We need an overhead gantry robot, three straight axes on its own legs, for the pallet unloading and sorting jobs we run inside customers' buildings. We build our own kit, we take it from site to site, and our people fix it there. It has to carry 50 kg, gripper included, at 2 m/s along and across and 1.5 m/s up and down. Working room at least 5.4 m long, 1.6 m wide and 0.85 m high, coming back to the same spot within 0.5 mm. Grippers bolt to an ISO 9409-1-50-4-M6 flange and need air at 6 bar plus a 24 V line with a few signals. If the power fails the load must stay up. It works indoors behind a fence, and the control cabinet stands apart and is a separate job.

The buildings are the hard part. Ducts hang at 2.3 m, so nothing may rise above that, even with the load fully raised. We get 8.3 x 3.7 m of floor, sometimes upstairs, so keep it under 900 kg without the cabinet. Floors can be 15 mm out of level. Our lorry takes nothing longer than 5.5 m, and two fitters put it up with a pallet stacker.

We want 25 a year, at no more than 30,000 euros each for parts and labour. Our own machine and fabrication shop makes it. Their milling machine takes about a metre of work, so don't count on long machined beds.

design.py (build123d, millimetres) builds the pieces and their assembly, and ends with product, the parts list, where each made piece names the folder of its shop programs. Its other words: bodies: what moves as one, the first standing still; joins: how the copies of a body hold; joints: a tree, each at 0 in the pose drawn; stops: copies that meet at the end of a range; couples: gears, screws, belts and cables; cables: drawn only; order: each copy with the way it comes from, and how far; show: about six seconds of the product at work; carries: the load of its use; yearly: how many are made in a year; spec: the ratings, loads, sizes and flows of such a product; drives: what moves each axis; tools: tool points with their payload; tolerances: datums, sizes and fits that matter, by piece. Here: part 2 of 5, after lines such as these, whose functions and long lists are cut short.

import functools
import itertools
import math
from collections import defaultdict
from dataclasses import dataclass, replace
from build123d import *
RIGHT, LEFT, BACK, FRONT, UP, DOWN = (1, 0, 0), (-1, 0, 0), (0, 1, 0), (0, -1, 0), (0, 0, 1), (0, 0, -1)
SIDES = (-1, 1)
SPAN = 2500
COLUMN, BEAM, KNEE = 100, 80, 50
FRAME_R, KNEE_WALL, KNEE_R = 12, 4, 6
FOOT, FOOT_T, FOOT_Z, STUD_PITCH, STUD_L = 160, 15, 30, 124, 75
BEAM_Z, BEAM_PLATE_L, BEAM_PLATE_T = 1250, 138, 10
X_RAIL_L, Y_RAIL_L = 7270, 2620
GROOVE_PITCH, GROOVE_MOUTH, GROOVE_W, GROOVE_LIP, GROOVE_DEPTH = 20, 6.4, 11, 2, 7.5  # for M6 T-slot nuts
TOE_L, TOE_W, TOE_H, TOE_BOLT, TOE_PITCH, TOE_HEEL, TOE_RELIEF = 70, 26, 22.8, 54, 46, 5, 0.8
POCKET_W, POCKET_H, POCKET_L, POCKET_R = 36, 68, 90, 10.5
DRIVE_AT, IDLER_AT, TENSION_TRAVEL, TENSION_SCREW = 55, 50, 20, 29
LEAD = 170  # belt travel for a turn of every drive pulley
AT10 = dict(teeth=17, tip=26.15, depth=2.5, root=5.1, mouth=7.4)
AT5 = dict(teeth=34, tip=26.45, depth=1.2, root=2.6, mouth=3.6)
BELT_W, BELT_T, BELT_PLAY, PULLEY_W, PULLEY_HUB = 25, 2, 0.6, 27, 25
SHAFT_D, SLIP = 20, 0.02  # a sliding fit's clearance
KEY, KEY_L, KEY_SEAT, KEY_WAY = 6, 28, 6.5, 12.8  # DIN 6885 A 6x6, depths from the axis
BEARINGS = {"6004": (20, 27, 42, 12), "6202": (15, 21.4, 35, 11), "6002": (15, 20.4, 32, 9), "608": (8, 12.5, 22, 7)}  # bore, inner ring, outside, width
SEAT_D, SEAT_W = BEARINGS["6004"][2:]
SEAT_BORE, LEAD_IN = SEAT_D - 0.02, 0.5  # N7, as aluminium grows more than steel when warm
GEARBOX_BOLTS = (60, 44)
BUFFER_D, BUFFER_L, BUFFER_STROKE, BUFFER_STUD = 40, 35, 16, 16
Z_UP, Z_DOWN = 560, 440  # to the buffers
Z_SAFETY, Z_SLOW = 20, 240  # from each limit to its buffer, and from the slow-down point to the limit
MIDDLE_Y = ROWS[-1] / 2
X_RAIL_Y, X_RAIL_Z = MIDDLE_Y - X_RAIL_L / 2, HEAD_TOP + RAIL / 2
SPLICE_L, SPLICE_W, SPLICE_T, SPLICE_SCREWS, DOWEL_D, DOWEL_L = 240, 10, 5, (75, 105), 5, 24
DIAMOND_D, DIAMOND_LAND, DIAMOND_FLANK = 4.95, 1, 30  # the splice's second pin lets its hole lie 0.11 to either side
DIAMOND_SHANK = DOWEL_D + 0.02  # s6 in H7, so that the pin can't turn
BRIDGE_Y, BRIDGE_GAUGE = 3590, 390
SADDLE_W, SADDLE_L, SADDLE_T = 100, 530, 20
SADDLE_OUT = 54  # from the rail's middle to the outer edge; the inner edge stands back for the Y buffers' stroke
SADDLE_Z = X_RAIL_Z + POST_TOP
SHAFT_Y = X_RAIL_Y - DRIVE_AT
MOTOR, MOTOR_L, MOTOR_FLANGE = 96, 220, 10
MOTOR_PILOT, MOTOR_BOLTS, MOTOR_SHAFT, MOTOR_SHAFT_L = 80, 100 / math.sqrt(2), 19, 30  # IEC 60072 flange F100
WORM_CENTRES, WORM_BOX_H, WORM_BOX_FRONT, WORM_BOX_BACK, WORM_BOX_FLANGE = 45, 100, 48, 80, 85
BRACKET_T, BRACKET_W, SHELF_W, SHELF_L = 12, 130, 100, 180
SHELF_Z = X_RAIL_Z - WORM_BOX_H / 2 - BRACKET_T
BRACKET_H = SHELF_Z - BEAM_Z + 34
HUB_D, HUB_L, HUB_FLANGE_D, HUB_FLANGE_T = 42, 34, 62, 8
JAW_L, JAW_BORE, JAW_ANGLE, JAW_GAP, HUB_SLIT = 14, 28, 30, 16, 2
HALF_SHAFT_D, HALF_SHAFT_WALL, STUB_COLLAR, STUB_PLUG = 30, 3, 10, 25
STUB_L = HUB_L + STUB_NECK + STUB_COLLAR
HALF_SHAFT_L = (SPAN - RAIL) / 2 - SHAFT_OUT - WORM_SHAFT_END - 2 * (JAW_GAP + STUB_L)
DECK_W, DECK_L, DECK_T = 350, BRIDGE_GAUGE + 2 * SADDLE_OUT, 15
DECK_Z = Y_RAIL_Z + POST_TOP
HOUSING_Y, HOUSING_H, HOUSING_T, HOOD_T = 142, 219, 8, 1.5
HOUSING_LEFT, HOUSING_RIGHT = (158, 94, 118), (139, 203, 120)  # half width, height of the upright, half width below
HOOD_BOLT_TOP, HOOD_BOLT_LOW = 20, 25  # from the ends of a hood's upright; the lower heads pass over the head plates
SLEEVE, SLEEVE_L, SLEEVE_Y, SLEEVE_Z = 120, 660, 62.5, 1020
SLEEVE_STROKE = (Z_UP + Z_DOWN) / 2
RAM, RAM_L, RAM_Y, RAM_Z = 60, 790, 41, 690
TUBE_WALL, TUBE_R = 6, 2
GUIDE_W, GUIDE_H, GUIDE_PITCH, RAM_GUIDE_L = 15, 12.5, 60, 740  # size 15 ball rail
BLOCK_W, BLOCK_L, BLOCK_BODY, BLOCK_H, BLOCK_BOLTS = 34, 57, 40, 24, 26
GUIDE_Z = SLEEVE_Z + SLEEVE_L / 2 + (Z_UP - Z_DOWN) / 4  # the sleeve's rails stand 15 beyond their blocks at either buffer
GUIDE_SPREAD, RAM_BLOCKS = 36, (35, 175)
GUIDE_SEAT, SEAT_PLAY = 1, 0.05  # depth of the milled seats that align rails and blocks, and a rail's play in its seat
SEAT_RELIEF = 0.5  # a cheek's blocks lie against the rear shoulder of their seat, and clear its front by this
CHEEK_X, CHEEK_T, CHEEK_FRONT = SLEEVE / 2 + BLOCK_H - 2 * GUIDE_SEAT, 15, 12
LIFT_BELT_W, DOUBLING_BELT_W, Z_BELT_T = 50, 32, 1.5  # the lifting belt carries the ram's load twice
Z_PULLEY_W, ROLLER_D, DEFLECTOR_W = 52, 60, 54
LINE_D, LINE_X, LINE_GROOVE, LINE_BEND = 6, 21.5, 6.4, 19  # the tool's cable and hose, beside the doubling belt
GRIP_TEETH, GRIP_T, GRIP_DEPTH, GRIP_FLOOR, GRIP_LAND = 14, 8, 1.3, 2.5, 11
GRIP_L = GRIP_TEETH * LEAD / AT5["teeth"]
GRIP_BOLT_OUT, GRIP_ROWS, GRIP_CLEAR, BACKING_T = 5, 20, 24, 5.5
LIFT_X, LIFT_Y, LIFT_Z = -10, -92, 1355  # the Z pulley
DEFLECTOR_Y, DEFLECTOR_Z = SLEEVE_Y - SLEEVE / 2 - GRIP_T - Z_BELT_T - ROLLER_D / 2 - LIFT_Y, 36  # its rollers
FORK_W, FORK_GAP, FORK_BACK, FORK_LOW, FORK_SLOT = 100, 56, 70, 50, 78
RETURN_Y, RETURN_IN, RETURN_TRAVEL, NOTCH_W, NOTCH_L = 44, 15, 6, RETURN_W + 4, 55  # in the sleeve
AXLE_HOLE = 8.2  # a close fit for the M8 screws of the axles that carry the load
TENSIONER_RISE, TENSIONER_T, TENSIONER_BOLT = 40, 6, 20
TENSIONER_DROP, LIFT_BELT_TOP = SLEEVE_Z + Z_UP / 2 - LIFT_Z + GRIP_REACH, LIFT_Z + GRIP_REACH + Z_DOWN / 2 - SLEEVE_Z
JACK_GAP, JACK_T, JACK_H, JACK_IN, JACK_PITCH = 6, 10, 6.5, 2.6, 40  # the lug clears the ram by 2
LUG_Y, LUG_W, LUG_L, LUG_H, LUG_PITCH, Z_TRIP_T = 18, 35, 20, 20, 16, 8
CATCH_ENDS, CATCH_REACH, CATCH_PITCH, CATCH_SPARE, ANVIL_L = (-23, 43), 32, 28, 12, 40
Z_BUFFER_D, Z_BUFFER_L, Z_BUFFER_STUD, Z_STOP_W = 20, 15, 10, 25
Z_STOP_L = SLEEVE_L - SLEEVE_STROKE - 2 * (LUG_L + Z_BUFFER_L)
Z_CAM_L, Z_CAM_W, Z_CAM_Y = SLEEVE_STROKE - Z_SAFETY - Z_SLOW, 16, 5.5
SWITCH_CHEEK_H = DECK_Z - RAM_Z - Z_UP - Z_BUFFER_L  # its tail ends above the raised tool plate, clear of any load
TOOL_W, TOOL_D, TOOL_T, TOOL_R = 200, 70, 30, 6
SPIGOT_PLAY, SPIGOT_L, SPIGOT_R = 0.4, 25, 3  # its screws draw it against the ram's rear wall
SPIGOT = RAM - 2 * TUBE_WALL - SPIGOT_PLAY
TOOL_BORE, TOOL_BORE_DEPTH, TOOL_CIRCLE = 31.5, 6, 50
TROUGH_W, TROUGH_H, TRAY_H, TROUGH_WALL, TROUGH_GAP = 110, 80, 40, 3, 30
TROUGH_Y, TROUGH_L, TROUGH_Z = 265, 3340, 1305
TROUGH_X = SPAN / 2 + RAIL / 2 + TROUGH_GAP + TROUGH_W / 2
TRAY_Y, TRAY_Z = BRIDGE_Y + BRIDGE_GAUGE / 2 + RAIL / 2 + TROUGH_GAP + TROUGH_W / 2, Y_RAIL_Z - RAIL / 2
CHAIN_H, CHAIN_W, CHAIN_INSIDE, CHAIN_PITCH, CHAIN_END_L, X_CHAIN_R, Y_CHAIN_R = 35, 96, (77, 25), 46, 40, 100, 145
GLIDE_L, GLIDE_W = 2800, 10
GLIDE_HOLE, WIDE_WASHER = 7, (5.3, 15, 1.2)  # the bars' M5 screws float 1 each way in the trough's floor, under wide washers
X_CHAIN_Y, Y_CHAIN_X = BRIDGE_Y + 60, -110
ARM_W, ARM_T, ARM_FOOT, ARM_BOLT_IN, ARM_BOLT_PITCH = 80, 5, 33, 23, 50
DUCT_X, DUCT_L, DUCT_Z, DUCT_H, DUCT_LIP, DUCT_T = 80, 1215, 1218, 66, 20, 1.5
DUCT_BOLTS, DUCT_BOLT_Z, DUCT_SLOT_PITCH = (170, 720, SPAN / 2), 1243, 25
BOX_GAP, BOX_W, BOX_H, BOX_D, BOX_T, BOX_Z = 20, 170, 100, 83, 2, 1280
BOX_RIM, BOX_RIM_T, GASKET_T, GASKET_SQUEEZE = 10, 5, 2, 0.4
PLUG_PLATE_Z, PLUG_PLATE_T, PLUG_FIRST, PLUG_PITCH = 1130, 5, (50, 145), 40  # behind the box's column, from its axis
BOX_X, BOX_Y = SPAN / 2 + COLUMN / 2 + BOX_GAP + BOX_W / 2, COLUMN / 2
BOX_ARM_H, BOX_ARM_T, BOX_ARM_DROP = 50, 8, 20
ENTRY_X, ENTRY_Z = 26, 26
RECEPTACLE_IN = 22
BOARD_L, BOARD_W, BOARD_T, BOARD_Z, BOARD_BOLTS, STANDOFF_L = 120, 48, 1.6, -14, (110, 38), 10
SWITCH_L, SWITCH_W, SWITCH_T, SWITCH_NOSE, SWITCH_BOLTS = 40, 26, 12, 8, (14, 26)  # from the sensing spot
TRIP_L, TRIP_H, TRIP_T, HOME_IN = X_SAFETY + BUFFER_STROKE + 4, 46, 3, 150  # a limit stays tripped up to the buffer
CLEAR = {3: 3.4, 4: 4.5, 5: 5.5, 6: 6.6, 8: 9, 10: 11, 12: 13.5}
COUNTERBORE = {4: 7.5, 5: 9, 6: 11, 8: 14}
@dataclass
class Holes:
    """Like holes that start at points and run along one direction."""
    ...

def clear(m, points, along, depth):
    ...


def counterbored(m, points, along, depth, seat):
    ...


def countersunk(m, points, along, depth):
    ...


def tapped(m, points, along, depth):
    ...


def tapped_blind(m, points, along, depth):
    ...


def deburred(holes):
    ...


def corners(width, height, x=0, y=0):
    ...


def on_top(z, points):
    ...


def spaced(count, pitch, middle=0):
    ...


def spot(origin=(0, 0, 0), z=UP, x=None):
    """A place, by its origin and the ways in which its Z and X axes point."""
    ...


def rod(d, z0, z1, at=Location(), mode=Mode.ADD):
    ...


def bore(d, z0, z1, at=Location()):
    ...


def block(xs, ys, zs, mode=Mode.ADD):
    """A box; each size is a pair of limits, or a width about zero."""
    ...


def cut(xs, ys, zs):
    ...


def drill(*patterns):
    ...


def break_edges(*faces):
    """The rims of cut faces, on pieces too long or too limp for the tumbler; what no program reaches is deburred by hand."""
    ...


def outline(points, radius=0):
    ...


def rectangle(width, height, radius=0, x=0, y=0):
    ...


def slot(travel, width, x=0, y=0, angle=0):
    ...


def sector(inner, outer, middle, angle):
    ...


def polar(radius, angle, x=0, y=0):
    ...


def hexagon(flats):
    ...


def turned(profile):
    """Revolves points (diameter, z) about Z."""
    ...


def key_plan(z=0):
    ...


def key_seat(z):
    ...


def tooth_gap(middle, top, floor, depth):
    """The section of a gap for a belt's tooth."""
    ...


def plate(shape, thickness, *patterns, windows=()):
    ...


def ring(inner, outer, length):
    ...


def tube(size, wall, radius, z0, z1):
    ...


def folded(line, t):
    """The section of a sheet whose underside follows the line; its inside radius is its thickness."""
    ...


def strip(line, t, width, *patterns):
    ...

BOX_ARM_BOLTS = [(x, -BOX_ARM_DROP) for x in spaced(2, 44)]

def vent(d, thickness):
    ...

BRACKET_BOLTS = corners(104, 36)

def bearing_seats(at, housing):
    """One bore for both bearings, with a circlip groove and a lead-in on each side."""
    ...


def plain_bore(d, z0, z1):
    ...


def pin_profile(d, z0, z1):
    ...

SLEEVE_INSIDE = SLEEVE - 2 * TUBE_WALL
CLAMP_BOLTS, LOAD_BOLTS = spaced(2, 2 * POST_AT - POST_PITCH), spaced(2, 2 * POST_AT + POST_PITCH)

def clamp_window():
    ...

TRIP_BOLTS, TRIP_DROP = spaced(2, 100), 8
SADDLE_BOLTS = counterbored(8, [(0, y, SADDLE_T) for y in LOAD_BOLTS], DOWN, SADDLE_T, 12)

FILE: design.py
SADDLE_HOLES = [
    SADDLE_BOLTS,
    tapped(8, [p for s in SIDES for p in on_top(SADDLE_T, corners(TOE_PITCH, 2 * TOE_BOLT, 0, s * BRIDGE_GAUGE / 2))], DOWN, SADDLE_T),
    tapped_blind(5, [(SADDLE_OUT, y, TRIP_DROP) for y in TRIP_BOLTS], LEFT, 11),
    tapped(6, [(SADDLE_OUT - ARM_BOLT_IN, y, SADDLE_T) for y in spaced(2, ARM_BOLT_PITCH, X_CHAIN_Y - BRIDGE_Y)], DOWN, SADDLE_T),
]
TRIP_HOLES = clear(5, [(x, 0, TRIP_T) for x in TRIP_BOLTS], DOWN, TRIP_T)


def make_saddle():
    blank = rectangle(SADDLE_W, SADDLE_L, 5, SADDLE_OUT - SADDLE_W / 2)
    return plate(blank, SADDLE_T, *SADDLE_HOLES, windows=[Rot(0, 0, 90) * clamp_window()])


def make_trip_plate():
    return plate(rectangle(TRIP_L, TRIP_H, 3, 0, 7 - TRIP_H / 2), TRIP_T, TRIP_HOLES)


# ---------------------------------------------------------------- X drive

WORM_BOX_BOLTS = corners(76, 100, 0, (WORM_BOX_BACK - WORM_BOX_FRONT) / 2)
BRACKET_HOLES = clear(8, on_top(BRACKET_T, BRACKET_BOLTS), DOWN, BRACKET_T)
SHELF_HOLES = clear(8, on_top(0, WORM_BOX_BOLTS), UP, BRACKET_T)


def make_bracket_back():
    return plate(rectangle(BRACKET_W, BRACKET_H, 3, 0, SHELF_Z - BEAM_Z - BRACKET_H / 2), BRACKET_T, BRACKET_HOLES)


def make_bracket_shelf():
    return plate(rectangle(SHELF_W, SHELF_L, 3, 0, -SHAFT_Y - BEAM / 2 - SHELF_L / 2), BRACKET_T, SHELF_HOLES)


def make_bracket_rib():
    reach, drop = SHELF_L - BRACKET_T - 8, BRACKET_H - 8
    return plate(outline([(12, 0), (reach, 0), (reach, -12), (12, -drop), (0, -drop), (0, -12)]), BRACKET_T)


def make_half_shaft():
    return ring(HALF_SHAFT_D - 2 * HALF_SHAFT_WALL, HALF_SHAFT_D, HALF_SHAFT_L)


PLUG_D = HALF_SHAFT_D - 2 * HALF_SHAFT_WALL - 0.2
STUB_PROFILE = [
    (0, 0), (SHAFT_D - 1, 0), (SHAFT_D - SLIP, 0.5), (SHAFT_D - SLIP, STUB_L - STUB_COLLAR),
    (HALF_SHAFT_D, STUB_L - STUB_COLLAR), (HALF_SHAFT_D, STUB_L),
    (PLUG_D, STUB_L), (PLUG_D, STUB_L + STUB_PLUG - 1), (PLUG_D - 2, STUB_L + STUB_PLUG), (0, STUB_L + STUB_PLUG),
]


def make_shaft_stub():
    with BuildPart() as part:
        turned(STUB_PROFILE)
        key_seat(HUB_L / 2)
    return part.part


def make_plain_stub():
    with BuildPart() as part:
        turned(STUB_PROFILE)
    return part.part


JAWS = (30, 150, 270)
HUB_SCREW_X, HUB_SCREW_SEAT = -14.5, 7
HUB_BOLTS = {
    piece: counterbored(6, [(HUB_SCREW_X, HUB_D / 2, z) for z in heights], FRONT, HUB_D / 2, HUB_D / 2 - HUB_SCREW_SEAT)
    for piece, heights in (("Coupling hub", [13]), ("Phasing hub", [7, 19.5]))
}


def hub_threads(bolts):
    return tapped(6, [(x, -HUB_SLIT / 2, z) for x, _, z in bolts.points], FRONT, (HUB_D - HUB_SLIT) / 2)


def jaw_hub(bolts):
    """A slit clamp hub with three jaws; two of them face each other across a spider."""
    rod(HUB_D, 0, HUB_L)
    rod(HUB_FLANGE_D, HUB_L - HUB_FLANGE_T, HUB_L)
    for angle in JAWS:
        extrude(Plane.XY.offset(HUB_L) * sector(JAW_BORE, HUB_FLANGE_D, angle, JAW_ANGLE), JAW_L)
    plain_bore(SHAFT_D, 0, HUB_L + 1)
    cut((-HUB_FLANGE_D, 0), HUB_SLIT, (0, HUB_L))
    drill(bolts, hub_threads(bolts))


def make_coupling_hub():
    with BuildPart() as part:
        jaw_hub(HUB_BOLTS["Coupling hub"])
        cut((0, KEY_WAY), KEY, (0, HUB_L))
    return part.part


def make_phasing_hub():
    """Has no key: it turns on its stub until the bridge is square. Its two screws then hold 80 Nm; one rail takes 40 at most."""
    with BuildPart() as part:
        jaw_hub(HUB_BOLTS["Phasing hub"])
    return part.part


# ---------------------------------------------------------------- Z housing: plates measure down from the deck

FORK_FRONT, FORK_TOP, FORK_WALL = HOUSING_Y + LIFT_Y, DECK_Z - LIFT_Z, (FORK_W - FORK_GAP) / 2
FORK_TOP_BOLTS = corners(FORK_W - 30, 80, 0, 7)
FORK_FACE_BOLTS = corners(FORK_W - FORK_WALL, 140, 0, 40)
DEFLECTOR_PLACES = [(DEFLECTOR_Y, s * DEFLECTOR_Z) for s in SIDES]
FORK_AXLE_BOLTS = [
    Holes([(s * FORK_W / 2, *p) for p in DEFLECTOR_PLACES], (-s, 0, 0), AXLE_HOLE, FORK_WALL, seat_d=COUNTERBORE[8], seat_depth=12)
    for s in SIDES
]
FORK_FLANGE_THREADS = tapped_blind(6, [(FORK_W / 2, y, z) for z, y in corners(*GEARBOX_BOLTS)], LEFT, 13)
FORK_THREADS = [
    tapped_blind(8, on_top(FORK_TOP, FORK_TOP_BOLTS), DOWN, 18),
    tapped_blind(6, [(x, -FORK_FRONT, z) for x, z in FORK_FACE_BOLTS], BACK, 14),
]


def fork_slot():
    return rectangle(FORK_GAP, 2 * FORK_SLOT, POCKET_R)


def make_drive_fork():
    """Holds the Z pulley and its two deflection rollers; the origin is in the pulley's middle."""
    with BuildPart() as part:
        block(FORK_W, (-FORK_FRONT, FORK_BACK), (-FORK_LOW, FORK_TOP))
        extrude(Plane.XZ * fork_slot(), FORK_BACK, both=True, mode=Mode.SUBTRACT)
        bearing_seats(spot(z=RIGHT), FORK_W)
        drill(*FORK_AXLE_BOLTS, FORK_FLANGE_THREADS, *FORK_THREADS)
    return part.part


CHEEK_TOP_BOLTS, CHEEK_REAR_BOLTS = spaced(3, 45, (CHEEK_FRONT + HOUSING_Y) / 2), (-45, -180)
GUIDE_DROP, STOP_Y = GUIDE_Z - DECK_Z, SLEEVE_Y + LUG_Y
Z_LIMIT = (SLEEVE_L - SLEEVE_STROKE + Z_SAFETY) / 2 - LUG_L
# Sensing spots: lower limit, slow-down and home, upper limit
Z_SWITCHES = [(STOP_Y + SWITCH_NOSE, GUIDE_DROP + Z_LIMIT), (SLEEVE_Y + Z_CAM_Y, GUIDE_DROP), (STOP_Y + SWITCH_NOSE, GUIDE_DROP - Z_LIMIT)]
TOOL_BUFFER = tapped_blind(6, [(RAM_Y, -SWITCH_CHEEK_H, CHEEK_T / 2)], BACK, Z_BUFFER_STUD + 2)
CHEEK_BLOCKS = [p for s in SIDES for p in corners(BLOCK_BOLTS, BLOCK_BOLTS, RAM_Y, GUIDE_DROP + s * GUIDE_SPREAD)]
CHEEK_BLOCK_BOLTS = clear(4, on_top(CHEEK_T, CHEEK_BLOCKS), DOWN, CHEEK_T)
CHEEK_STOP_BOLTS = clear(6, [(STOP_Y, z, CHEEK_T) for z in spaced(2, 14, GUIDE_DROP)], DOWN, CHEEK_T)
CHEEK_SWITCH_THREADS = tapped(4, [(y + bolt, z, CHEEK_T) for y, z in Z_SWITCHES for bolt in SWITCH_BOLTS], DOWN, CHEEK_T)
CHEEK_EDGE_THREADS = [
    tapped_blind(8, [(y, 0, CHEEK_T / 2) for y in CHEEK_TOP_BOLTS], FRONT, 18),
    tapped_blind(6, [(HOUSING_Y, z, CHEEK_T / 2) for z in CHEEK_REAR_BOLTS], LEFT, 14),
]


def block_seat(height):
    return (RAM_Y - BLOCK_W / 2 - SEAT_RELIEF, RAM_Y + BLOCK_W / 2), (-height, 0)


def cheek(height, seat, *holes):
    with BuildPart() as part:
        block((CHEEK_FRONT, HOUSING_Y), (-height, 0), (0, CHEEK_T))
        fillet(part.edges().filter_by(Axis.Z).group_by(Axis.Y)[0], 4)
        cut(*block_seat(height), seat)
        drill(CHEEK_BLOCK_BOLTS, *holes, *CHEEK_EDGE_THREADS)
    return part.part


def make_stop_cheek():
    return cheek(HOUSING_H, (0, GUIDE_SEAT), CHEEK_STOP_BOLTS)


def make_switch_cheek():
    return cheek(SWITCH_CHEEK_H, (CHEEK_T - GUIDE_SEAT, CHEEK_T), CHEEK_SWITCH_THREADS, TOOL_BUFFER)


def grip_bolts(belt, x=0, y=0):
    return [(across, row) for row in spaced(3, GRIP_ROWS, y) for across in spaced(2, belt + 2 * GRIP_BOLT_OUT, x)]


def hood_line(half, upright, foot):
    """The inside of a side hood, which runs down the wall's edge along X and then turns in."""
    return [(0, 0), (upright, 0), (HOUSING_H, foot - half)]


def hood_bolts(half, upright, foot):
    return (HOOD_BOLT_TOP, upright - HOOD_BOLT_LOW)


def hood_holes(shape):
    points = [(x, s * (HOUSING_Y + HOUSING_T / 2), HOOD_T) for x in hood_bolts(*shape) for s in SIDES]
    return clear(4, points, DOWN, HOOD_T)


HOOD_W = 2 * (HOUSING_Y + HOUSING_T)
HOODS = ((-1, HOUSING_LEFT), (1, HOUSING_RIGHT))
HOOD_THREADS = [tapped_blind(4, [(s * shape[0], -z, HOUSING_T / 2) for z in hood_bolts(*shape)], (-s, 0, 0), 10) for s, shape in HOODS]
FRONT_WALL_BOLTS = clear(6, [(LIFT_X + x, z - FORK_TOP, HOUSING_T) for x, z in FORK_FACE_BOLTS], DOWN, HOUSING_T)
REAR_WALL_BOLTS = clear(6, [(s * (CHEEK_X + CHEEK_T / 2), z, 0) for s in SIDES for z in CHEEK_REAR_BOLTS], UP, HOUSING_T)
REAR_GRIP_BOLTS = clear(5, on_top(0, grip_bolts(DOUBLING_BELT_W, 0, GUIDE_DROP)), UP, HOUSING_T)
LINE_RISER, LINE_CLAMP_REACH = LINE_X + 2 * LINE_BEND, 11
LINE_CLAMP_THREADS = tapped(4, [(s * (LINE_RISER - LINE_CLAMP_REACH), GUIDE_DROP + GRIP_L, HOUSING_T) for s in SIDES], DOWN, HOUSING_T)


def housing_wall(*holes):
    left, right = [[(s * half, 0), (s * half, -upright), (s * foot, -HOUSING_H)] for s, (half, upright, foot) in HOODS]
    return plate(outline([*left, *right[::-1]], 2), HOUSING_T, *HOOD_THREADS, *holes)


def make_front_wall():
    return housing_wall(FRONT_WALL_BOLTS)


def make_rear_wall():
    return housing_wall(REAR_WALL_BOLTS, REAR_GRIP_BOLTS, LINE_CLAMP_THREADS)


def hood(shape):
    with BuildPart() as part:
        extrude(Plane.XZ * folded(hood_line(*shape), HOOD_T), HOOD_W / 2, both=True)
        top, *_, foot = part.faces().sort_by(Axis.X)
        break_edges(top, foot, *part.faces().filter_by(Axis.Y))
        drill(hood_holes(shape))
    return part.part


def make_left_hood():
    return hood(HOUSING_LEFT)


def make_right_hood():
    return hood(HOUSING_RIGHT)


SPLITTER_L, SPLITTER_W, SPLITTER_T, SPLITTER_BOLTS = 200, 40, 22, [(-90, 12), (90, 12)]
DECK_SPLITTER = (-128, 45)
DECK_BOLTS = clear(8, [(x, s * BRIDGE_GAUGE / 2, DECK_T) for s in SIDES for x in LOAD_BOLTS], DOWN, DECK_T)
DECK_CHEEK_BOLTS = clear(8, [(s * (CHEEK_X + CHEEK_T / 2), y, DECK_T) for s in SIDES for y in CHEEK_TOP_BOLTS], DOWN, DECK_T)
DECK_FORK_BOLTS = clear(8, [(LIFT_X + x, LIFT_Y + y, DECK_T) for x, y in FORK_TOP_BOLTS], DOWN, DECK_T)
DECK_HOLES = [
    DECK_BOLTS,
    DECK_CHEEK_BOLTS,
    DECK_FORK_BOLTS,
    tapped(6, [(x, DECK_L / 2 - ARM_BOLT_IN, DECK_T) for x in spaced(2, ARM_BOLT_PITCH, Y_CHAIN_X)], DOWN, DECK_T),
    tapped(4, [(DECK_SPLITTER[0] + y, DECK_SPLITTER[1] + x, DECK_T) for x, y in SPLITTER_BOLTS], DOWN, DECK_T),
    tapped_blind(5, [(x, DECK_L / 2, TRIP_DROP) for x in TRIP_BOLTS], FRONT, 11),
]


def make_deck():
    sleeve_way = rectangle(2 * CHEEK_X, 160, 3, 0, HOUSING_Y - 80)
    motor_way = rectangle(DECK_W / 2, MOTOR + 4, 3, DECK_W / 4 + LIFT_X + FORK_W / 2, LIFT_Y)
    clamp_way = Pos(0, -BRIDGE_GAUGE / 2) * clamp_window()
    return plate(rectangle(DECK_W, DECK_L, 8), DECK_T, *DECK_HOLES, windows=(sleeve_way, motor_way, clamp_way))


Z_BUFFER_SEATS = [(-1, 0, s * Z_STOP_L / 2) for s in SIDES]  # midway between sleeve and cheek
Z_STOP_THREADS = [
    tapped_blind(6, [(LUG_H / 2, 0, z) for z in spaced(2, 14)], LEFT, 12),
    *[tapped_blind(6, [seat], (0, 0, -s), Z_BUFFER_STUD + 2) for s, seat in zip(SIDES, Z_BUFFER_SEATS)],
]
LUG_HOLES = counterbored(6, [(x, 0, LUG_H) for x in spaced(2, LUG_PITCH)], DOWN, LUG_H, 6)
Z_TRIP_HOLES = countersunk(6, [(x, 0, Z_TRIP_T) for x in spaced(2, LUG_PITCH)], DOWN, Z_TRIP_T)
Z_CAM_HOLES = countersunk(6, [(x, 0, Z_TRIP_T) for x in spaced(2, Z_CAM_L - 60)], DOWN, Z_TRIP_T)


def make_z_stop():
    with BuildPart() as part:
        block(LUG_H, Z_STOP_W, Z_STOP_L)
        drill(*Z_STOP_THREADS)
    return part.part


def make_stop_lug():
    return plate(rectangle(LUG_W, LUG_L), LUG_H, LUG_HOLES)


CATCH_HOLES = replace(LUG_HOLES, points=[(x, 0, LUG_H) for x in spaced(2, CATCH_PITCH)])
CATCH_THREAD = tapped(6, [(CATCH_REACH, -LUG_L / 2, LUG_H / 2 + 1)], BACK, LUG_L)
ANVIL_THREADS = tapped(6, [(x, 0, 0) for x in spaced(2, ANVIL_L / 2)], UP, LUG_H)


def make_ram_catch():
    with BuildPart() as part:
        block(CATCH_ENDS, LUG_L, (0, LUG_H))
        drill(CATCH_HOLES, CATCH_THREAD)
    return part.part


def make_anvil():
    return plate(rectangle(ANVIL_L, LUG_L), LUG_H, ANVIL_THREADS)


def make_z_trip():
    return plate(rectangle(LUG_W, LUG_L), Z_TRIP_T, Z_TRIP_HOLES)


def make_z_cam():
    """Covers the slow-down switch in mid-stroke, where alone Z may run at full speed; its lower end is also home."""
    return plate(rectangle(Z_CAM_L, Z_CAM_W), Z_TRIP_T, Z_CAM_HOLES)


# ---------------------------------------------------------------- telescope: tubes stand on their own z = 0


def guide_bolts(length, middle=0):
    return spaced(int((length - 20) // GUIDE_PITCH) + 1, GUIDE_PITCH, middle)


# At the end of its travel the ram's catches land with their buffers on anvils in the sleeve, short of the upper blocks.
CATCH_Z = SLEEVE_Z + RAM_BLOCKS[1] + (BLOCK_L + LUG_L + Z_DOWN) / 2 + CATCH_SPARE - RAM_Z
ANVIL_Z = RAM_Z + CATCH_Z - SLEEVE_Z - Z_BUFFER_L - (Z_DOWN + LUG_L + ANVIL_L) / 2
RAM_SEAT_END, SEAT_R = CATCH_Z - LUG_L / 2, 5.5
GUIDE_Y, RAM_GUIDE_Z = RAM_Y - SLEEVE_Y, RAM_SEAT_END - SEAT_R - RAM_GUIDE_L / 2
BLOCK_SHIM_T = (SLEEVE_INSIDE - RAM) / 2 + GUIDE_SEAT - BLOCK_H
LUGS = (LUG_L / 2, SLEEVE_L - LUG_L / 2)
RETURNS = (RETURN_IN, SLEEVE_L - RETURN_IN)
# The ram's grip and the housing's grip change ends on the second belt as the telescope runs out.
RAM_GRIP_Z = SLEEVE_Z + SLEEVE_L - (GUIDE_Z - SLEEVE_Z) - RAM_Z


def rail_seat(y, end):
    """Runs out at the tube's lower end."""
    return Plane.YZ * rectangle(GUIDE_W + SEAT_PLAY, end + GUIDE_W, SEAT_R, y, (end - GUIDE_W) / 2)


def sleeve_seat():
    return rail_seat(GUIDE_Y, SLEEVE_L + GUIDE_W)


def ram_seat():
    return rail_seat(0, RAM_SEAT_END)


def sink_rail_seats(seat, size):
    for side in SIDES:
        extrude(Pos(side * size / 2, 0, 0) * seat, GUIDE_SEAT, both=True, mode=Mode.SUBTRACT)


def rail_threads(side, size, y, heights):
    return tapped(4, [(side * (size / 2 - GUIDE_SEAT), y, z) for z in heights], (-side, 0, 0), TUBE_WALL - GUIDE_SEAT)


def ram_block_bolts(side):
    points = [(side * SLEEVE / 2, y, z) for middle in RAM_BLOCKS for y, z in corners(BLOCK_BOLTS, BLOCK_BOLTS, GUIDE_Y, middle)]
    return countersunk(4, points, (-side, 0, 0), TUBE_WALL)


def anvil_bolts(side):
    points = [(side * SLEEVE / 2, GUIDE_Y + CATCH_REACH, ANVIL_Z + z) for z, _, _ in ANVIL_THREADS.points]
    return countersunk(6, points, (-side, 0, 0), TUBE_WALL)


def sleeve_side_holes(side):
    x, way = side * SLEEVE / 2, (-side, 0, 0)
    return [
        ram_block_bolts(side),
        anvil_bolts(side),
        rail_threads(side, SLEEVE, GUIDE_Y, guide_bolts(SLEEVE_L, SLEEVE_L / 2)),
        tapped(6, [(x, y, z) for z in LUGS for y in spaced(2, LUG_PITCH, LUG_Y)], way, TUBE_WALL),
        Holes([(x, RETURN_Y, RETURNS[1])], way, AXLE_HOLE, TUBE_WALL),
    ]


TENSIONER_BOLTS = [(x, TENSIONER_BOLT) for x, _ in grip_bolts(LIFT_BELT_W)[:2]]
SLEEVE_GRIP_Z = LIFT_BELT_TOP - GRIP_L / 2
ANCHOR_BOLTS = [*grip_bolts(LIFT_BELT_W, 0, SLEEVE_GRIP_Z)[:4], *TENSIONER_BOLTS]
SLEEVE_CAM_THREADS = tapped(6, [(-SLEEVE / 2, Z_CAM_Y, SLEEVE_L / 2 + z) for z, _, _ in Z_CAM_HOLES.points], RIGHT, TUBE_WALL)
SLEEVE_ANCHOR_THREADS = tapped(5, [(LIFT_X + x, -SLEEVE / 2, z) for x, z in ANCHOR_BOLTS], BACK, TUBE_WALL)
# With the ram half way down, a key reaches its grip through these holes, so the doubling belt is changed in place.
ACCESS_Z = RAM_Z + RAM_GRIP_Z - SLEEVE_Z - Z_DOWN / 4
GRIP_ACCESS = Holes([(x, SLEEVE / 2, z) for x, z in grip_bolts(DOUBLING_BELT_W, 0, ACCESS_Z)], FRONT, 10, TUBE_WALL)


def roller_notches():
    return [Plane.XZ.offset(-SLEEVE / 2) * rectangle(NOTCH_W, 2 * NOTCH_L, 6, 0, z) for z in (0, SLEEVE_L)]


def return_slot():
    """The lower roller carries only the belt's own tension, which is set here."""
    return Plane.YZ * slot(RETURN_TRAVEL, CLEAR[8], RETURN_Y, RETURNS[0], 90)


def make_sleeve():
    with BuildPart() as part:
        tube(SLEEVE, TUBE_WALL, TUBE_R, 0, SLEEVE_L)
        sink_rail_seats(sleeve_seat(), SLEEVE)
        for notch in roller_notches():
            extrude(notch, TUBE_WALL, mode=Mode.SUBTRACT)
        extrude(return_slot(), SLEEVE / 2, both=True, mode=Mode.SUBTRACT)
        drill(*sleeve_side_holes(-1), *sleeve_side_holes(1), SLEEVE_ANCHOR_THREADS, SLEEVE_CAM_THREADS, GRIP_ACCESS)
    return part.part


def make_block_shim():
    """Lies between a ram block and the sleeve's wall, clear of the rail screws' tips; its sheet is chosen to suit the tube as measured."""
    holes = clear(4, on_top(BLOCK_SHIM_T, corners(BLOCK_BOLTS, BLOCK_BOLTS)), DOWN, BLOCK_SHIM_T)
    return plate(rectangle(BLOCK_W, BLOCK_BODY, 2), BLOCK_SHIM_T, holes, vent(16, BLOCK_SHIM_T))


SPIGOT_BOLTS = [(x, SPIGOT_L / 2) for x in spaced(2, 24)]
RAM_TOOL_BOLTS = clear(8, [(x, RAM / 2, z) for x, z in SPIGOT_BOLTS], FRONT, TUBE_WALL)
RAM_GRIP_THREADS = tapped(5, [(x, RAM / 2, z) for x, z in grip_bolts(DOUBLING_BELT_W, 0, RAM_GRIP_Z)], FRONT, TUBE_WALL)


def ram_side_threads(side):
    catch = tapped(6, [(side * RAM / 2, y, CATCH_Z) for y in spaced(2, CATCH_PITCH)], (-side, 0, 0), TUBE_WALL)
    return [rail_threads(side, RAM, 0, guide_bolts(RAM_GUIDE_L, RAM_GUIDE_Z)), catch]


def line_slots():
    """Just above the grip, the tool's cable and hose pass into the ram."""
    return [Plane.XZ.offset(-RAM / 2) * slot(22, 9, s * (LINE_X - 1), RAM_GRIP_Z + GRIP_L / 2 + 12, 90) for s in SIDES]


def make_ram():
    with BuildPart() as part:
        tube(RAM, TUBE_WALL, TUBE_R, 0, RAM_L)
        sink_rail_seats(ram_seat(), RAM)
        for shape in line_slots():
            extrude(shape, TUBE_WALL + 1, mode=Mode.SUBTRACT)
        drill(*ram_side_threads(-1), *ram_side_threads(1), RAM_TOOL_BOLTS, RAM_GRIP_THREADS)
    return part.part


# The tool face: flange ISO 9409-1-50-4-M6 with its 31.5 H7 bore and 6 H7 dowel hole, and four M8 for wide grippers
TOOL_THREADS = tapped(8, on_top(-TOOL_T, corners(160, 44)), UP, TOOL_T)
TOOL_FLANGE_THREADS = tapped_blind(6, on_top(-TOOL_T, [polar(TOOL_CIRCLE / 2, 45 + 90 * k) for k in range(4)]), UP, 12)
TOOL_DOWEL = Holes([(TOOL_CIRCLE / 2, 0, -TOOL_T)], UP, 6, 10, blind=True, reamed=True)
# Cable and air come down through the spigot and leave at the plate's rear edge
AIR_X, AIR_Y, AIR_Z, TOOL_SOCKET_Z, CABLE_WELL_FLOOR = 16, -4, -7, -13, -18
AIR_PORTS = [
    replace(tapped_blind(6, [(AIR_X, AIR_Y, SPIGOT_L)], DOWN, 8), depth=SPIGOT_L - AIR_Z + 3),
    replace(tapped_blind(6, [(AIR_X, TOOL_D / 2, AIR_Z)], FRONT, 8), depth=TOOL_D / 2 - AIR_Y - 1),
]
TOOL_SOCKET_THREAD = Holes([(0, TOOL_D / 2, TOOL_SOCKET_Z)], FRONT, 14.5, 18, blind=True, thread=16, thread_depth=12, fine_pitch=1.5)
SPIGOT_THREADS = tapped_blind(8, [(x, RAM / 2 - TUBE_WALL, z) for x, z in SPIGOT_BOLTS], FRONT, 17)


def spigot_plan():
    return rectangle(SPIGOT, SPIGOT, SPIGOT_R, 0, SPIGOT_PLAY / 2)


def cable_well():
    return slot(22, 11, 0, 3, 90)


def make_tool_plate():
    with BuildPart() as part:
        extrude(rectangle(TOOL_W, TOOL_D, TOOL_R), -TOOL_T)
        extrude(spigot_plan(), SPIGOT_L)
        chamfer(part.edges().group_by(Axis.Z)[-1], LEAD_IN)
        bore(TOOL_BORE, -TOOL_T, TOOL_BORE_DEPTH - TOOL_T)
        extrude(Plane.XY.offset(CABLE_WELL_FLOOR) * cable_well(), SPIGOT_L - CABLE_WELL_FLOOR, mode=Mode.SUBTRACT)
        drill(TOOL_THREADS, TOOL_FLANGE_THREADS, TOOL_DOWEL, SPIGOT_THREADS, *AIR_PORTS, TOOL_SOCKET_THREAD)
    return part.part


def grip_width(belt):
    return belt + 2 * GRIP_LAND


def grip_holes(belt, thickness=GRIP_T, kind=clear, which=slice(None)):
    return kind(5, on_top(thickness, grip_bolts(belt)[which]), DOWN, thickness)


def tapped_in_teeth(m, points, along, depth):
    """Countersunk, so that the thread starts below the teeth."""
    return replace(tapped(m, points, along, depth), sink_d=m + 2)


# Four screws pass through the sleeve's grip into the sleeve; the two above its rim end in the grip.
ON_SLEEVE, OVER_RIM = slice(4), slice(4, None)
SLEEVE_GRIP_HOLES = [grip_holes(LIFT_BELT_W, which=ON_SLEEVE), grip_holes(LIFT_BELT_W, kind=tapped_in_teeth, which=OVER_RIM)]
RAM_GRIP_HOLES, HOUSING_GRIP_HOLES = grip_holes(DOUBLING_BELT_W), grip_holes(DOUBLING_BELT_W, kind=tapped_in_teeth)


def grip_gaps(middle=0):
    return spaced(GRIP_TEETH, LEAD / AT5["teeth"], middle)


def grip_teeth(belt, middle=0):
    for y in grip_gaps(middle):
        extrude(Plane.YZ * tooth_gap(y, GRIP_T, GRIP_FLOOR, GRIP_DEPTH), grip_width(belt), both=True, mode=Mode.SUBTRACT)


def grip_plate(belt, *holes):
    with BuildPart() as part:
        block(grip_width(belt), GRIP_L, (0, GRIP_T))
        grip_teeth(belt)
        drill(*holes)
    return part.part


def make_sleeve_grip():
    return grip_plate(LIFT_BELT_W, *SLEEVE_GRIP_HOLES)


def make_ram_grip():
    return grip_plate(DOUBLING_BELT_W, RAM_GRIP_HOLES)


def make_housing_grip():
    return grip_plate(DOUBLING_BELT_W, HOUSING_GRIP_HOLES)


def backing_plate(belt):
    """Keeps a belt in its grip's teeth; the lands beside the belt take the screws' force."""
    with BuildPart() as part:
        block(grip_width(belt), GRIP_L, (0, BACKING_T))
        cut(belt + BELT_PLAY, GRIP_L, (0, Z_BELT_T))
        drill(grip_holes(belt, BACKING_T))
    return part.part


def make_wide_backing():
    return backing_plate(LIFT_BELT_W)

def make_narrow_backing():
    return backing_plate(DOUBLING_BELT_W)


TENSIONER_W, TENSIONER_GRIP = grip_width(LIFT_BELT_W), GRIP_L / 2 - TENSIONER_DROP
TENSIONER_THREADS = tapped_in_teeth(5, on_top(GRIP_T, grip_bolts(LIFT_BELT_W, 0, TENSIONER_GRIP)), DOWN, GRIP_T)
JACK_THREADS = tapped(5, [(x, -JACK_GAP - JACK_T, -JACK_IN) for x in spaced(2, JACK_PITCH)], BACK, JACK_T)


def tensioner_slots():
    return [slot(10, CLEAR[5], x, y, 90) for x, y in TENSIONER_BOLTS]


def make_belt_tensioner():
    """Grips the lifting belt's lower end; two jack screws against the sleeve's rim draw it down."""
    with BuildPart() as part:
        block(TENSIONER_W, (-TENSIONER_DROP, TENSIONER_RISE), (0, TENSIONER_T))
        block(TENSIONER_W, (-TENSIONER_DROP, GRIP_L - TENSIONER_DROP), (0, GRIP_T))
        block(TENSIONER_W, (-JACK_GAP - JACK_T, -JACK_GAP), (-JACK_H, 0))
        grip_teeth(LIFT_BELT_W, TENSIONER_GRIP)
        for shape in tensioner_slots():
            extrude(shape, GRIP_T, mode=Mode.SUBTRACT)
        drill(TENSIONER_THREADS, JACK_THREADS)
    return part.part


# ---------------------------------------------------------------- cable ways and the corner box

CHAIN_END_BOLTS = spaced(2, CHAIN_W - 10)
GLIDE_MIDDLE = MIDDLE_Y - TROUGH_Y - (CHAIN_END_L + GLIDE_L) / 2 - 1
GLIDE_THREADS = tapped_blind(5, [(x, 0, 0) for x in spaced(4, 900)], UP, 11)
GLIDE_BOLTS = Holes([(GLIDE_MIDDLE + x, y, 0) for x, _, _ in GLIDE_THREADS.points for y in CHAIN_END_BOLTS], UP, GLIDE_HOLE, TROUGH_WALL)
TROUGH_HANGERS, TRAY_HANGERS = spaced(4, 1050, TROUGH_L / 2), spaced(4, 640, Y_RAIL_L / 2)
HANGER_Z = X_RAIL_Z - GROOVE_PITCH - TROUGH_Z
TRAY_SPLITTER_X, TRAY_SPLITTER_Z = 1100, 2
# Channels run along X from 0, with the rail on their +Y side.
TROUGH_BOLTS = clear(6, [(x, TROUGH_W / 2 - TROUGH_WALL, HANGER_Z) for x in TROUGH_HANGERS], BACK, TROUGH_WALL)
TROUGH_HOLES = [
    deburred(Holes([(x, -TROUGH_W / 2, HANGER_Z) for x in TROUGH_HANGERS], BACK, 14, TROUGH_WALL)),  # for the driver
    TROUGH_BOLTS,
    deburred(GLIDE_BOLTS),
    clear(4, [(MIDDLE_Y - TROUGH_Y, y, TROUGH_WALL) for y in CHAIN_END_BOLTS], DOWN, TROUGH_WALL),
]
TRAY_BOLTS = clear(6, [(x, TROUGH_W / 2 - TROUGH_WALL, GROOVE_PITCH) for x in TRAY_HANGERS], BACK, TROUGH_WALL)
TRAY_HOLES = [
    deburred(Holes([(x, -TROUGH_W / 2, GROOVE_PITCH) for x in TRAY_HANGERS], BACK, 14, TROUGH_WALL)),
    TRAY_BOLTS,
    clear(4, [(Y_RAIL_L / 2 - Y_CHAIN_X, y, TROUGH_WALL) for y in CHAIN_END_BOLTS], DOWN, TROUGH_WALL),
    clear(4, [(Y_RAIL_L / 2 - TRAY_SPLITTER_X + x, -TROUGH_W / 2, TRAY_SPLITTER_Z + z) for x, z in SPLITTER_BOLTS], BACK, TROUGH_WALL),
]


def channel(length, height, holes):
    with BuildPart() as part:
        block((0, length), TROUGH_W, (0, height))
        cut((0, length), TROUGH_W - 2 * TROUGH_WALL, (TROUGH_WALL, height))
        break_edges(*part.faces().filter_by(Axis.X))
        drill(*holes)
    return part.part


def make_x_trough():
    return channel(TROUGH_L, TROUGH_H, TROUGH_HOLES)


def make_glide_bar():
    """Ahead of its fixed end, the X chain's upper run glides on two of these; the cables lie between them."""
    return plate(rectangle(GLIDE_L, GLIDE_W), CHAIN_H, GLIDE_THREADS)


def make_y_tray():
    return channel(Y_RAIL_L, TRAY_H, TRAY_HOLES)


# A chain arm steps up at the edge of its saddle or deck, x = 0, and reaches over the channel.
ARM_REACH = TROUGH_X - SPAN / 2 - SADDLE_OUT
X_ARM_RISE = TROUGH_Z + TROUGH_WALL + 2 * X_CHAIN_R - ARM_T - SADDLE_Z - SADDLE_T
Y_ARM_RISE = TRAY_Z + TROUGH_WALL + 2 * Y_CHAIN_R - ARM_T - DECK_Z - DECK_T
ARM_BOLTS = clear(6, [(-ARM_BOLT_IN, y, ARM_T) for y in spaced(2, ARM_BOLT_PITCH)], DOWN, ARM_T)


def arm_line(rise):
    return [(-ARM_FOOT, 0), (0, 0), (0, rise), (ARM_REACH + TROUGH_W / 2, rise)]


def arm_threads(rise):
    return tapped(4, [(ARM_REACH + x, 0, rise + ARM_T) for x in CHAIN_END_BOLTS], DOWN, ARM_T)


def make_x_chain_arm():
    return strip(arm_line(X_ARM_RISE), ARM_T, ARM_W, ARM_BOLTS, arm_threads(X_ARM_RISE))


def make_y_chain_arm():
    return strip(arm_line(Y_ARM_RISE), ARM_T, ARM_W, ARM_BOLTS, arm_threads(Y_ARM_RISE))


# The duct's X runs down its back from the top edge; its Y runs along the beam.
DUCT_LINE = [(0, 0), (DUCT_H, 0), (DUCT_H, DUCT_LIP)]
DUCT_MIDDLE = DUCT_X + DUCT_L / 2
DUCT_HOLES = clear(6, [(DUCT_Z + DUCT_H - DUCT_BOLT_Z, x - DUCT_MIDDLE, DUCT_T) for x in DUCT_BOLTS], DOWN, DUCT_T)


def duct_slots():
    free = [y for y in spaced(47, DUCT_SLOT_PITCH) if all(abs(y - p[1]) > 14 for p in DUCT_HOLES.points)]
    return [slot(12, 8, DUCT_H - 19, y) for y in free]


def make_cable_duct():
    with BuildPart() as part:
        extrude(Plane.XZ * folded(DUCT_LINE, DUCT_T), DUCT_L / 2, both=True)
        extrude(Sketch([shape.face() for shape in duct_slots()]), DUCT_T, mode=Mode.SUBTRACT)
        drill(DUCT_HOLES)
    return part.part


# Bulkhead connectors: thread, its pitch and length, collar, body, height over the panel
BULKHEADS = {
    "Power coupling": (25, 1.5, 22, 30, 26, 55),
    "Feedback coupling": (25, 1.5, 22, 30, 26, 55),
    "Tool coupling": (12, 1, 18, 17, 15, 40),
    "Air inlet": (12, 1, 18, 17, 12, 12),
    "Receptacle": (25, 1.5, 10, 30, 23, 22),
    "Tool socket": (16, 1.5, 9, 19, 12, 14),
    "Air fitting": (6, 1, 5, 11, 10, 16),
}
PANEL_NUTS, PANEL_NUT_H = {25: 30, 12: 17}, 5  # across flats, by thread
AIR_BORES = {"Air inlet": 4, "Air fitting": 3}
# Each line from the cabinet has a coupling of its own on the plug plate: piece, column, row
COUPLINGS = {
    "X power": ("Power coupling", 1, 0), "X feedback": ("Feedback coupling", 0, 0),
    "Y power": ("Power coupling", 1, 2), "Y feedback": ("Feedback coupling", 1, 1),
    "Z power": ("Power coupling", 2, 1), "Z feedback": ("Feedback coupling", 2, 2),
    "tool": ("Tool coupling", 0, 1), "air": ("Air inlet", 0, 2),
}
COUPLING_HOLES = {
    line: Holes([(PLUG_FIRST[0] + i * PLUG_PITCH, PLUG_FIRST[1] + j * PLUG_PITCH, PLUG_PLATE_T)], DOWN, BULKHEADS[piece][0] + 0.5, PLUG_PLATE_T)
    for line, (piece, i, j) in COUPLINGS.items()
}


def make_plug_plate():
    """Welded behind the column and left bare round its holes, so that the couplings earth the cables' screens."""
    xs, ys = [spaced(4, PLUG_PITCH + 2, first + PLUG_PITCH) for first in PLUG_FIRST]
    root, face = FRAME_R - COLUMN / 2, COLUMN / 2
    shape = outline([(root, face), (-root, face), (xs[3], ys[1]), (xs[3], ys[3]), (xs[0], ys[3]), (xs[0], ys[1])], 4)
    return plate(shape, PLUG_PLATE_T, *COUPLING_HOLES.values())


# The box holds only the 24 V sensor circuit. Its back lies on z = 0; its X is to the right and its Y up.
BOX_LINE = [(-BOX_H / 2, BOX_D), (-BOX_H / 2, 0), (BOX_H / 2, 0), (BOX_H / 2, BOX_D)]
BOX_INSIDE = BOX_W - 2 * BOX_T
ENTRY_BOLTS, ENTRY_WINDOW = [(x, ENTRY_Z) for x in spaced(2, 54, ENTRY_X)], (36, 14)
BOX_BOLTS, BOX_EARTH = corners(138, 26, 0, -BOX_ARM_DROP), (-69, -BOX_ARM_DROP)
BOX_BACK_BOLTS = clear(6, on_top(BOX_T, BOX_BOLTS), DOWN, BOX_T)
BOX_STANDOFFS = Holes(on_top(BOX_T, corners(*BOARD_BOLTS, 0, BOARD_Z)), DOWN, 4.2, BOX_T)
CLINCH_HOLE = 5.4
BOX_NUTS = Holes(on_top(BOX_T, ENTRY_BOLTS), DOWN, CLINCH_HOLE, BOX_T)
RECEPTACLE_HOLE = Holes([(BOX_W / 2 - RECEPTACLE_IN, BOX_H / 2, BOX_D - RECEPTACLE_IN)], FRONT, BULKHEADS["Receptacle"][0] + 0.5, BOX_T)
BOX_HOLES = [BOX_BACK_BOLTS, BOX_STANDOFFS, BOX_NUTS, clear(5, [(*BOX_EARTH, BOX_T)], DOWN, BOX_T), RECEPTACLE_HOLE]
# The box's arm runs along the box's back from the column's rear face; it measures from the box's middle.
BOX_ARM_START = SPAN / 2 - BOX_X - 36
BOX_ARM_HOLES = clear(8, [(SPAN / 2 - BOX_X + x, y, 0) for x, y in BOX_ARM_BOLTS], UP, BOX_ARM_T)
BOX_ARM_THREADS = [tapped(m, on_top(BOX_ARM_T, points), DOWN, BOX_ARM_T) for m, points in ((6, BOX_BOLTS), (5, [BOX_EARTH]))]
LID_BOLTS = corners(BOX_W - 14, BOX_H - 14)
LID_HOLES, RIM_THREADS = clear(4, on_top(BOX_T, LID_BOLTS), DOWN, BOX_T), tapped(4, on_top(BOX_RIM_T, LID_BOLTS), DOWN, BOX_RIM_T)


def make_corner_box():
    """Back, top and bottom; its two ends and its rim are welded on all round."""
    with BuildPart() as part:
        extrude(Plane.YZ * folded(BOX_LINE, BOX_T), BOX_INSIDE / 2, both=True)
        extrude(rectangle(*ENTRY_WINDOW, 3, ENTRY_X, ENTRY_Z), BOX_T, mode=Mode.SUBTRACT)
        drill(*BOX_HOLES)
    return part.part


def make_box_end():
    with BuildPart() as part:
        block(BOX_H, (0, BOX_D), (0, BOX_T))
        fillet(part.edges().filter_by(Axis.Z).group_by(Axis.Y)[0], 2 * BOX_T)
    return part.part


def box_frame(thickness, holes):
    return plate(rectangle(BOX_W, BOX_H, 1), thickness, holes, windows=[rectangle(BOX_W - 2 * BOX_RIM, BOX_H - 2 * BOX_RIM, 6)])


def make_box_rim():
    return box_frame(BOX_RIM_T, RIM_THREADS)


def make_box_gasket():
    return box_frame(GASKET_T, clear(4, on_top(GASKET_T, LID_BOLTS), DOWN, GASKET_T))


def make_box_arm():
    shape = rectangle(BOX_W / 2 - BOX_ARM_START, BOX_ARM_H, 4, (BOX_W / 2 + BOX_ARM_START) / 2, -BOX_ARM_DROP)
    return plate(shape, BOX_ARM_T, BOX_ARM_HOLES, *BOX_ARM_THREADS)


def make_box_lid():
    return plate(rectangle(BOX_W, BOX_H, 1), BOX_T, LID_HOLES)


BOARD_HOLES = Holes(on_top(BOARD_T, corners(*BOARD_BOLTS)), DOWN, 3.2, BOARD_T)


def make_sensor_board():
    return plate(rectangle(BOARD_L, BOARD_W), BOARD_T, BOARD_HOLES)


# ---------------------------------------------------------------- bought parts

# Screw heads by thread: diameter, height, key
CAP_HEADS = {3: (5.5, 3, 2.5), 4: (7, 4, 3), 5: (8.5, 5, 4), 6: (10, 6, 5), 8: (13, 8, 6), 10: (16, 10, 8)}
BUTTON_HEADS = {3: (5.7, 1.65, 2), 4: (7.6, 2.2, 2.5), 5: (9.5, 2.75, 3), 6: (10.5, 3.3, 4), 8: (14, 4.4, 5)}


def screw(m, length, head, key, socket):
    top = head[-1][1]
    with BuildPart() as part:
        turned([(0, -length), (m - 1, -length), (m, 0.5 - length), *head, (0, top)])
        extrude(Plane.XY.offset(top) * hexagon(key), -socket, mode=Mode.SUBTRACT)
    return part.part


def make_cap_screw(m, length):
    d, h, key = CAP_HEADS[m]
    return screw(m, length, [(m, 0), (d, 0), (d, 0.9 * h), (0.9 * d, h)], key, 0.55 * h)


def make_button_screw(m, length):
    d, h, key = BUTTON_HEADS[m]
    return screw(m, length, [(m, 0), (d, 0), (d, 0.15 * h), (0.9 * d, 0.4 * h), (0.48 * d, h)], key, 0.6 * h)


def make_flush_screw(m, length):
    return screw(m, length, [(m, -0.62 * m), (2.24 * m, 0)], BUTTON_HEADS[m][2], 0.44 * m)


def make_set_screw(m, length):
    return screw(m, length, [(m, 0)], m / 2, 0.65 * m)


NUT_H = 10.8


def make_nut():
    with BuildPart() as part:
        turned([(12, 0), (18, 0), (21, 1.2), (21, NUT_H - 1.2), (18, NUT_H), (12, NUT_H)])
        extrude(hexagon(18), NUT_H, mode=Mode.INTERSECT)
    return part.part


def make_levelling_stud():
    with BuildPart() as part:
        rod(12, -STUD_L, 0)
    return part.part


def make_dowel():
    with BuildPart() as part:
        turned(pin_profile(DOWEL_D, 0, DOWEL_L))
    return part.part


def make_diamond_pin():
    """Its round half is pressed in; the other half locates along X only."""
    waist = DIAMOND_LAND + math.sqrt(DIAMOND_D**2 - DIAMOND_LAND**2) * math.tan(math.radians(DIAMOND_FLANK))
    tip = waist / 2 / math.tan(math.radians(DIAMOND_FLANK))
    reliefs = rectangle(2 * DOWEL_D, 2 * DOWEL_D) - outline([(tip, 0), (0, waist / 2), (-tip, 0), (0, -waist / 2)])
    shank, nose = pin_profile(DIAMOND_SHANK, 0, DOWEL_L)[:3], pin_profile(DIAMOND_D, 0, DOWEL_L)[3:]
    with BuildPart() as part:
        turned([*shank, (DIAMOND_SHANK, DOWEL_L / 2), (DIAMOND_D, DOWEL_L / 2), *nose])
        extrude(Plane.XY.offset(DOWEL_L / 2) * reliefs, DOWEL_L / 2, mode=Mode.SUBTRACT)
    return part.part


def make_lock_nut():
    with BuildPart() as part:
        turned([(4, 0), (7, 0), (8.2, 0.5), (8.2, 2.7), (7, 3.2), (6.6, 3.2), (5.6, 5), (4, 5)])
        extrude(hexagon(7), 5, mode=Mode.INTERSECT)
    return part.part


def make_clinch_nut():
    with BuildPart() as part:
        turned([(4, -0.9), (CLINCH_HOLE, -0.9), (CLINCH_HOLE, 0), (7.9, 0), (7.9, 2), (4, 2)])
    return part.part


def make_slot_nut(m, length):
    return plate(rectangle(length, 10.4), 5, vent(m, 5))


TERMINAL_HOLE, TERMINAL_TIP = Holes([(0, 0, 1)], DOWN, 5.3, 1), (7.5, 0, 12)


def make_ring_terminal():
    x, _, top = TERMINAL_TIP
    with BuildPart() as part:
        rod(10, 0, 1)
        block((0, x), 4, (0, 1))
        rod(4.5, 0, top, Pos(x, 0, 0))
        drill(TERMINAL_HOLE)
    return part.part


def make_key():
    with BuildPart() as part:
        extrude(key_plan(), KEY)
    return part.part


def make_inner_ring(size):
    inside, race, _, width = BEARINGS[size]
    return ring(inside, race, width)


def make_outer_ring(size):
    _, race, outside, width = BEARINGS[size]
    return ring(race + 0.6, outside, width)


def make_circlip(inner, outer, thickness):
    with BuildPart() as part:
        rod(outer, 0, thickness)
        bore(inner, 0, thickness)
        cut((-outer, 0), 4, (0, thickness))
    return part.part


CAP_W = 7


def make_sealing_cap():
    with BuildPart() as part:
        turned([(0, 0), (SEAT_D - 1, 0), (SEAT_D + 0.2, 1), (SEAT_D + 0.2, CAP_W), (0, CAP_W)])
        bore(SEAT_D - 4, 0, CAP_W - 1.5)
    return part.part


def make_buffer(d, length, m, stud):
    with BuildPart() as part:
        turned([(0, -stud), (m, -stud), (m, 0), (d, 0), (d, length - 2), (d - 4, length), (0, length)])
    return part.part


def make_damper():
    """A hollow barrel that folds up under a blow."""
    neck, hollow = BUFFER_D - 10, BUFFER_D - 22
    barrel = [(neck, 0), (BUFFER_D, 10), (BUFFER_D, BUFFER_L - 10), (neck, BUFFER_L), (hollow, BUFFER_L), (hollow, 12), (0, 12)]
    with BuildPart() as part:
        turned([(0, -BUFFER_STUD), (8, -BUFFER_STUD), (8, 0), *barrel])
    return part.part


def make_spider():
    with BuildPart() as part:
        rod(HUB_FLANGE_D - 1, -JAW_GAP / 2, JAW_GAP / 2)
        bore(SHAFT_D + 1, -JAW_GAP / 2, JAW_GAP / 2)
        for angle in range(JAWS[0], 360, 60):
            extrude(sector(JAW_BORE - 0.5, HUB_FLANGE_D, angle, JAW_ANGLE), JAW_GAP, both=True, mode=Mode.SUBTRACT)
    return part.part


def make_belt(centres, radius, thickness, width):
    with BuildPart() as part:
        extrude(Plane.XZ * slot(centres, 2 * (radius + thickness), centres / 2), width / 2, both=True)
        extrude(Plane.XZ * slot(centres, 2 * radius, centres / 2), width / 2, both=True, mode=Mode.SUBTRACT)
    return part.part


def make_rail_belt(length):
    return make_belt(DRIVE_AT + length + IDLER_AT, AT10["tip"], BELT_T, BELT_W)


def make_lifting_belt():
    """The lifting belt's straight run, which travels with the sleeve; it is unbroken at the loop"""
    pitch, length = LEAD / AT5["teeth"], LIFT_BELT_TOP + TENSIONER_DROP
    tooth = tooth_gap(0, GRIP_T, GRIP_FLOOR, AT5["depth"])
    with BuildPart() as part:
        block(LIFT_BELT_W, (-TENSIONER_DROP, LIFT_BELT_TOP), (GRIP_T, GRIP_T + Z_BELT_T))
        with BuildSketch(Plane.YZ):
            with Locations(*[(y, 0) for y in spaced(round(length / pitch), pitch, length / 2 - TENSIONER_DROP)]):
                add(tooth)
        extrude(amount=LIFT_BELT_W / 2, both=True)
    return part.part


def make_lifting_loop():
    """The same belt's loop, which stays at the pulley between the two deflection rollers."""
    reach = ROLLER_D / 2 + Z_BELT_T + AT5["tip"]
    leave = math.degrees(math.atan2(DEFLECTOR_Z, DEFLECTOR_Y) + math.acos(reach / math.hypot(DEFLECTOR_Y, DEFLECTOR_Z)))
    with BuildPart() as part:
        with BuildSketch(Plane.YZ):
            with BuildLine():
                ends = []
                for radius in (ROLLER_D / 2, ROLLER_D / 2 + Z_BELT_T):
                    wrap = [polar(radius, angle, DEFLECTOR_Y, DEFLECTOR_Z) for angle in (-18, -90, leave - 180)]
                    ThreePointArc(*wrap)
                    Line(wrap[-1], polar(reach - radius, leave))
                    CenterArc((0, 0), reach - radius, leave, 180 - leave)
                    ends.append(wrap[0])
                Line(*ends)
                mirror(about=Plane.XZ)
            make_face()
        extrude(amount=LIFT_BELT_W / 2, both=True)
    return part.part


def guide_section(play=0):
    w, waist = GUIDE_W / 2 + play, GUIDE_W / 2 - 2 + play
    half = [(w, 0), (w, 4), (waist, 6), (waist, 8), (w, 10), (w, GUIDE_H + play)]
    return outline([*half, *[(-x, y) for x, y in half[::-1]]])


def guide_holes(length):
    return counterbored(4, [(x, 0, GUIDE_H) for x in guide_bolts(length)], DOWN, GUIDE_H, 5.3)


def make_ball_rail(length):
    with BuildPart() as part:
        extrude(Plane.YZ * guide_section(), length / 2, both=True)
        drill(guide_holes(length))
    return part.part


BLOCK_THREADS = tapped(4, on_top(BLOCK_H, corners(BLOCK_BOLTS, BLOCK_BOLTS)), DOWN, 7)


def make_ball_block():
    with BuildPart() as part:
        block(BLOCK_BODY, BLOCK_W, (4.5, BLOCK_H))
        block(BLOCK_L, BLOCK_W - 1, (4.5, BLOCK_H - 1))
        extrude(Plane.YZ * guide_section(0.03), BLOCK_L, both=True, mode=Mode.SUBTRACT)
        drill(BLOCK_THREADS)
    return part.part


# A motor's flange face is z = 0, its shaft points down. Sockets: where each sits and the way it looks; power, then feedback.
SOCKETS = {
    "X": [((17, 0, MOTOR_L + 7), UP), ((-13, 0, MOTOR_L + 7), UP)],
    "Y": [((-15, MOTOR / 2 + 15, MOTOR_L - 25), DOWN), ((15, MOTOR / 2 + 15, MOTOR_L - 25), DOWN)],
    "Z": [((MOTOR / 2 + 15, 0, MOTOR_L - 55), BACK), ((15, 0, MOTOR_L + 15), BACK)],
}
SOCKET, SOCKET_NOSE, PLUG_L = 30, 10, 55
MOTOR_HOLES = clear(6, on_top(MOTOR_FLANGE, corners(MOTOR_BOLTS, MOTOR_BOLTS)), DOWN, MOTOR_FLANGE)
MOTOR_EARTH = tapped_blind(5, [(-38, -10, MOTOR_L)], DOWN, 10)
MOTOR_BORE, MOTOR_BEARINGS, STATOR_Z, BRAKE_Z, RESOLVER_Z = 72, (2, 172), 26, 138, 192


def motor_flange(plane, thickness):
    extrude(plane * rectangle(MOTOR, MOTOR, 8), thickness)
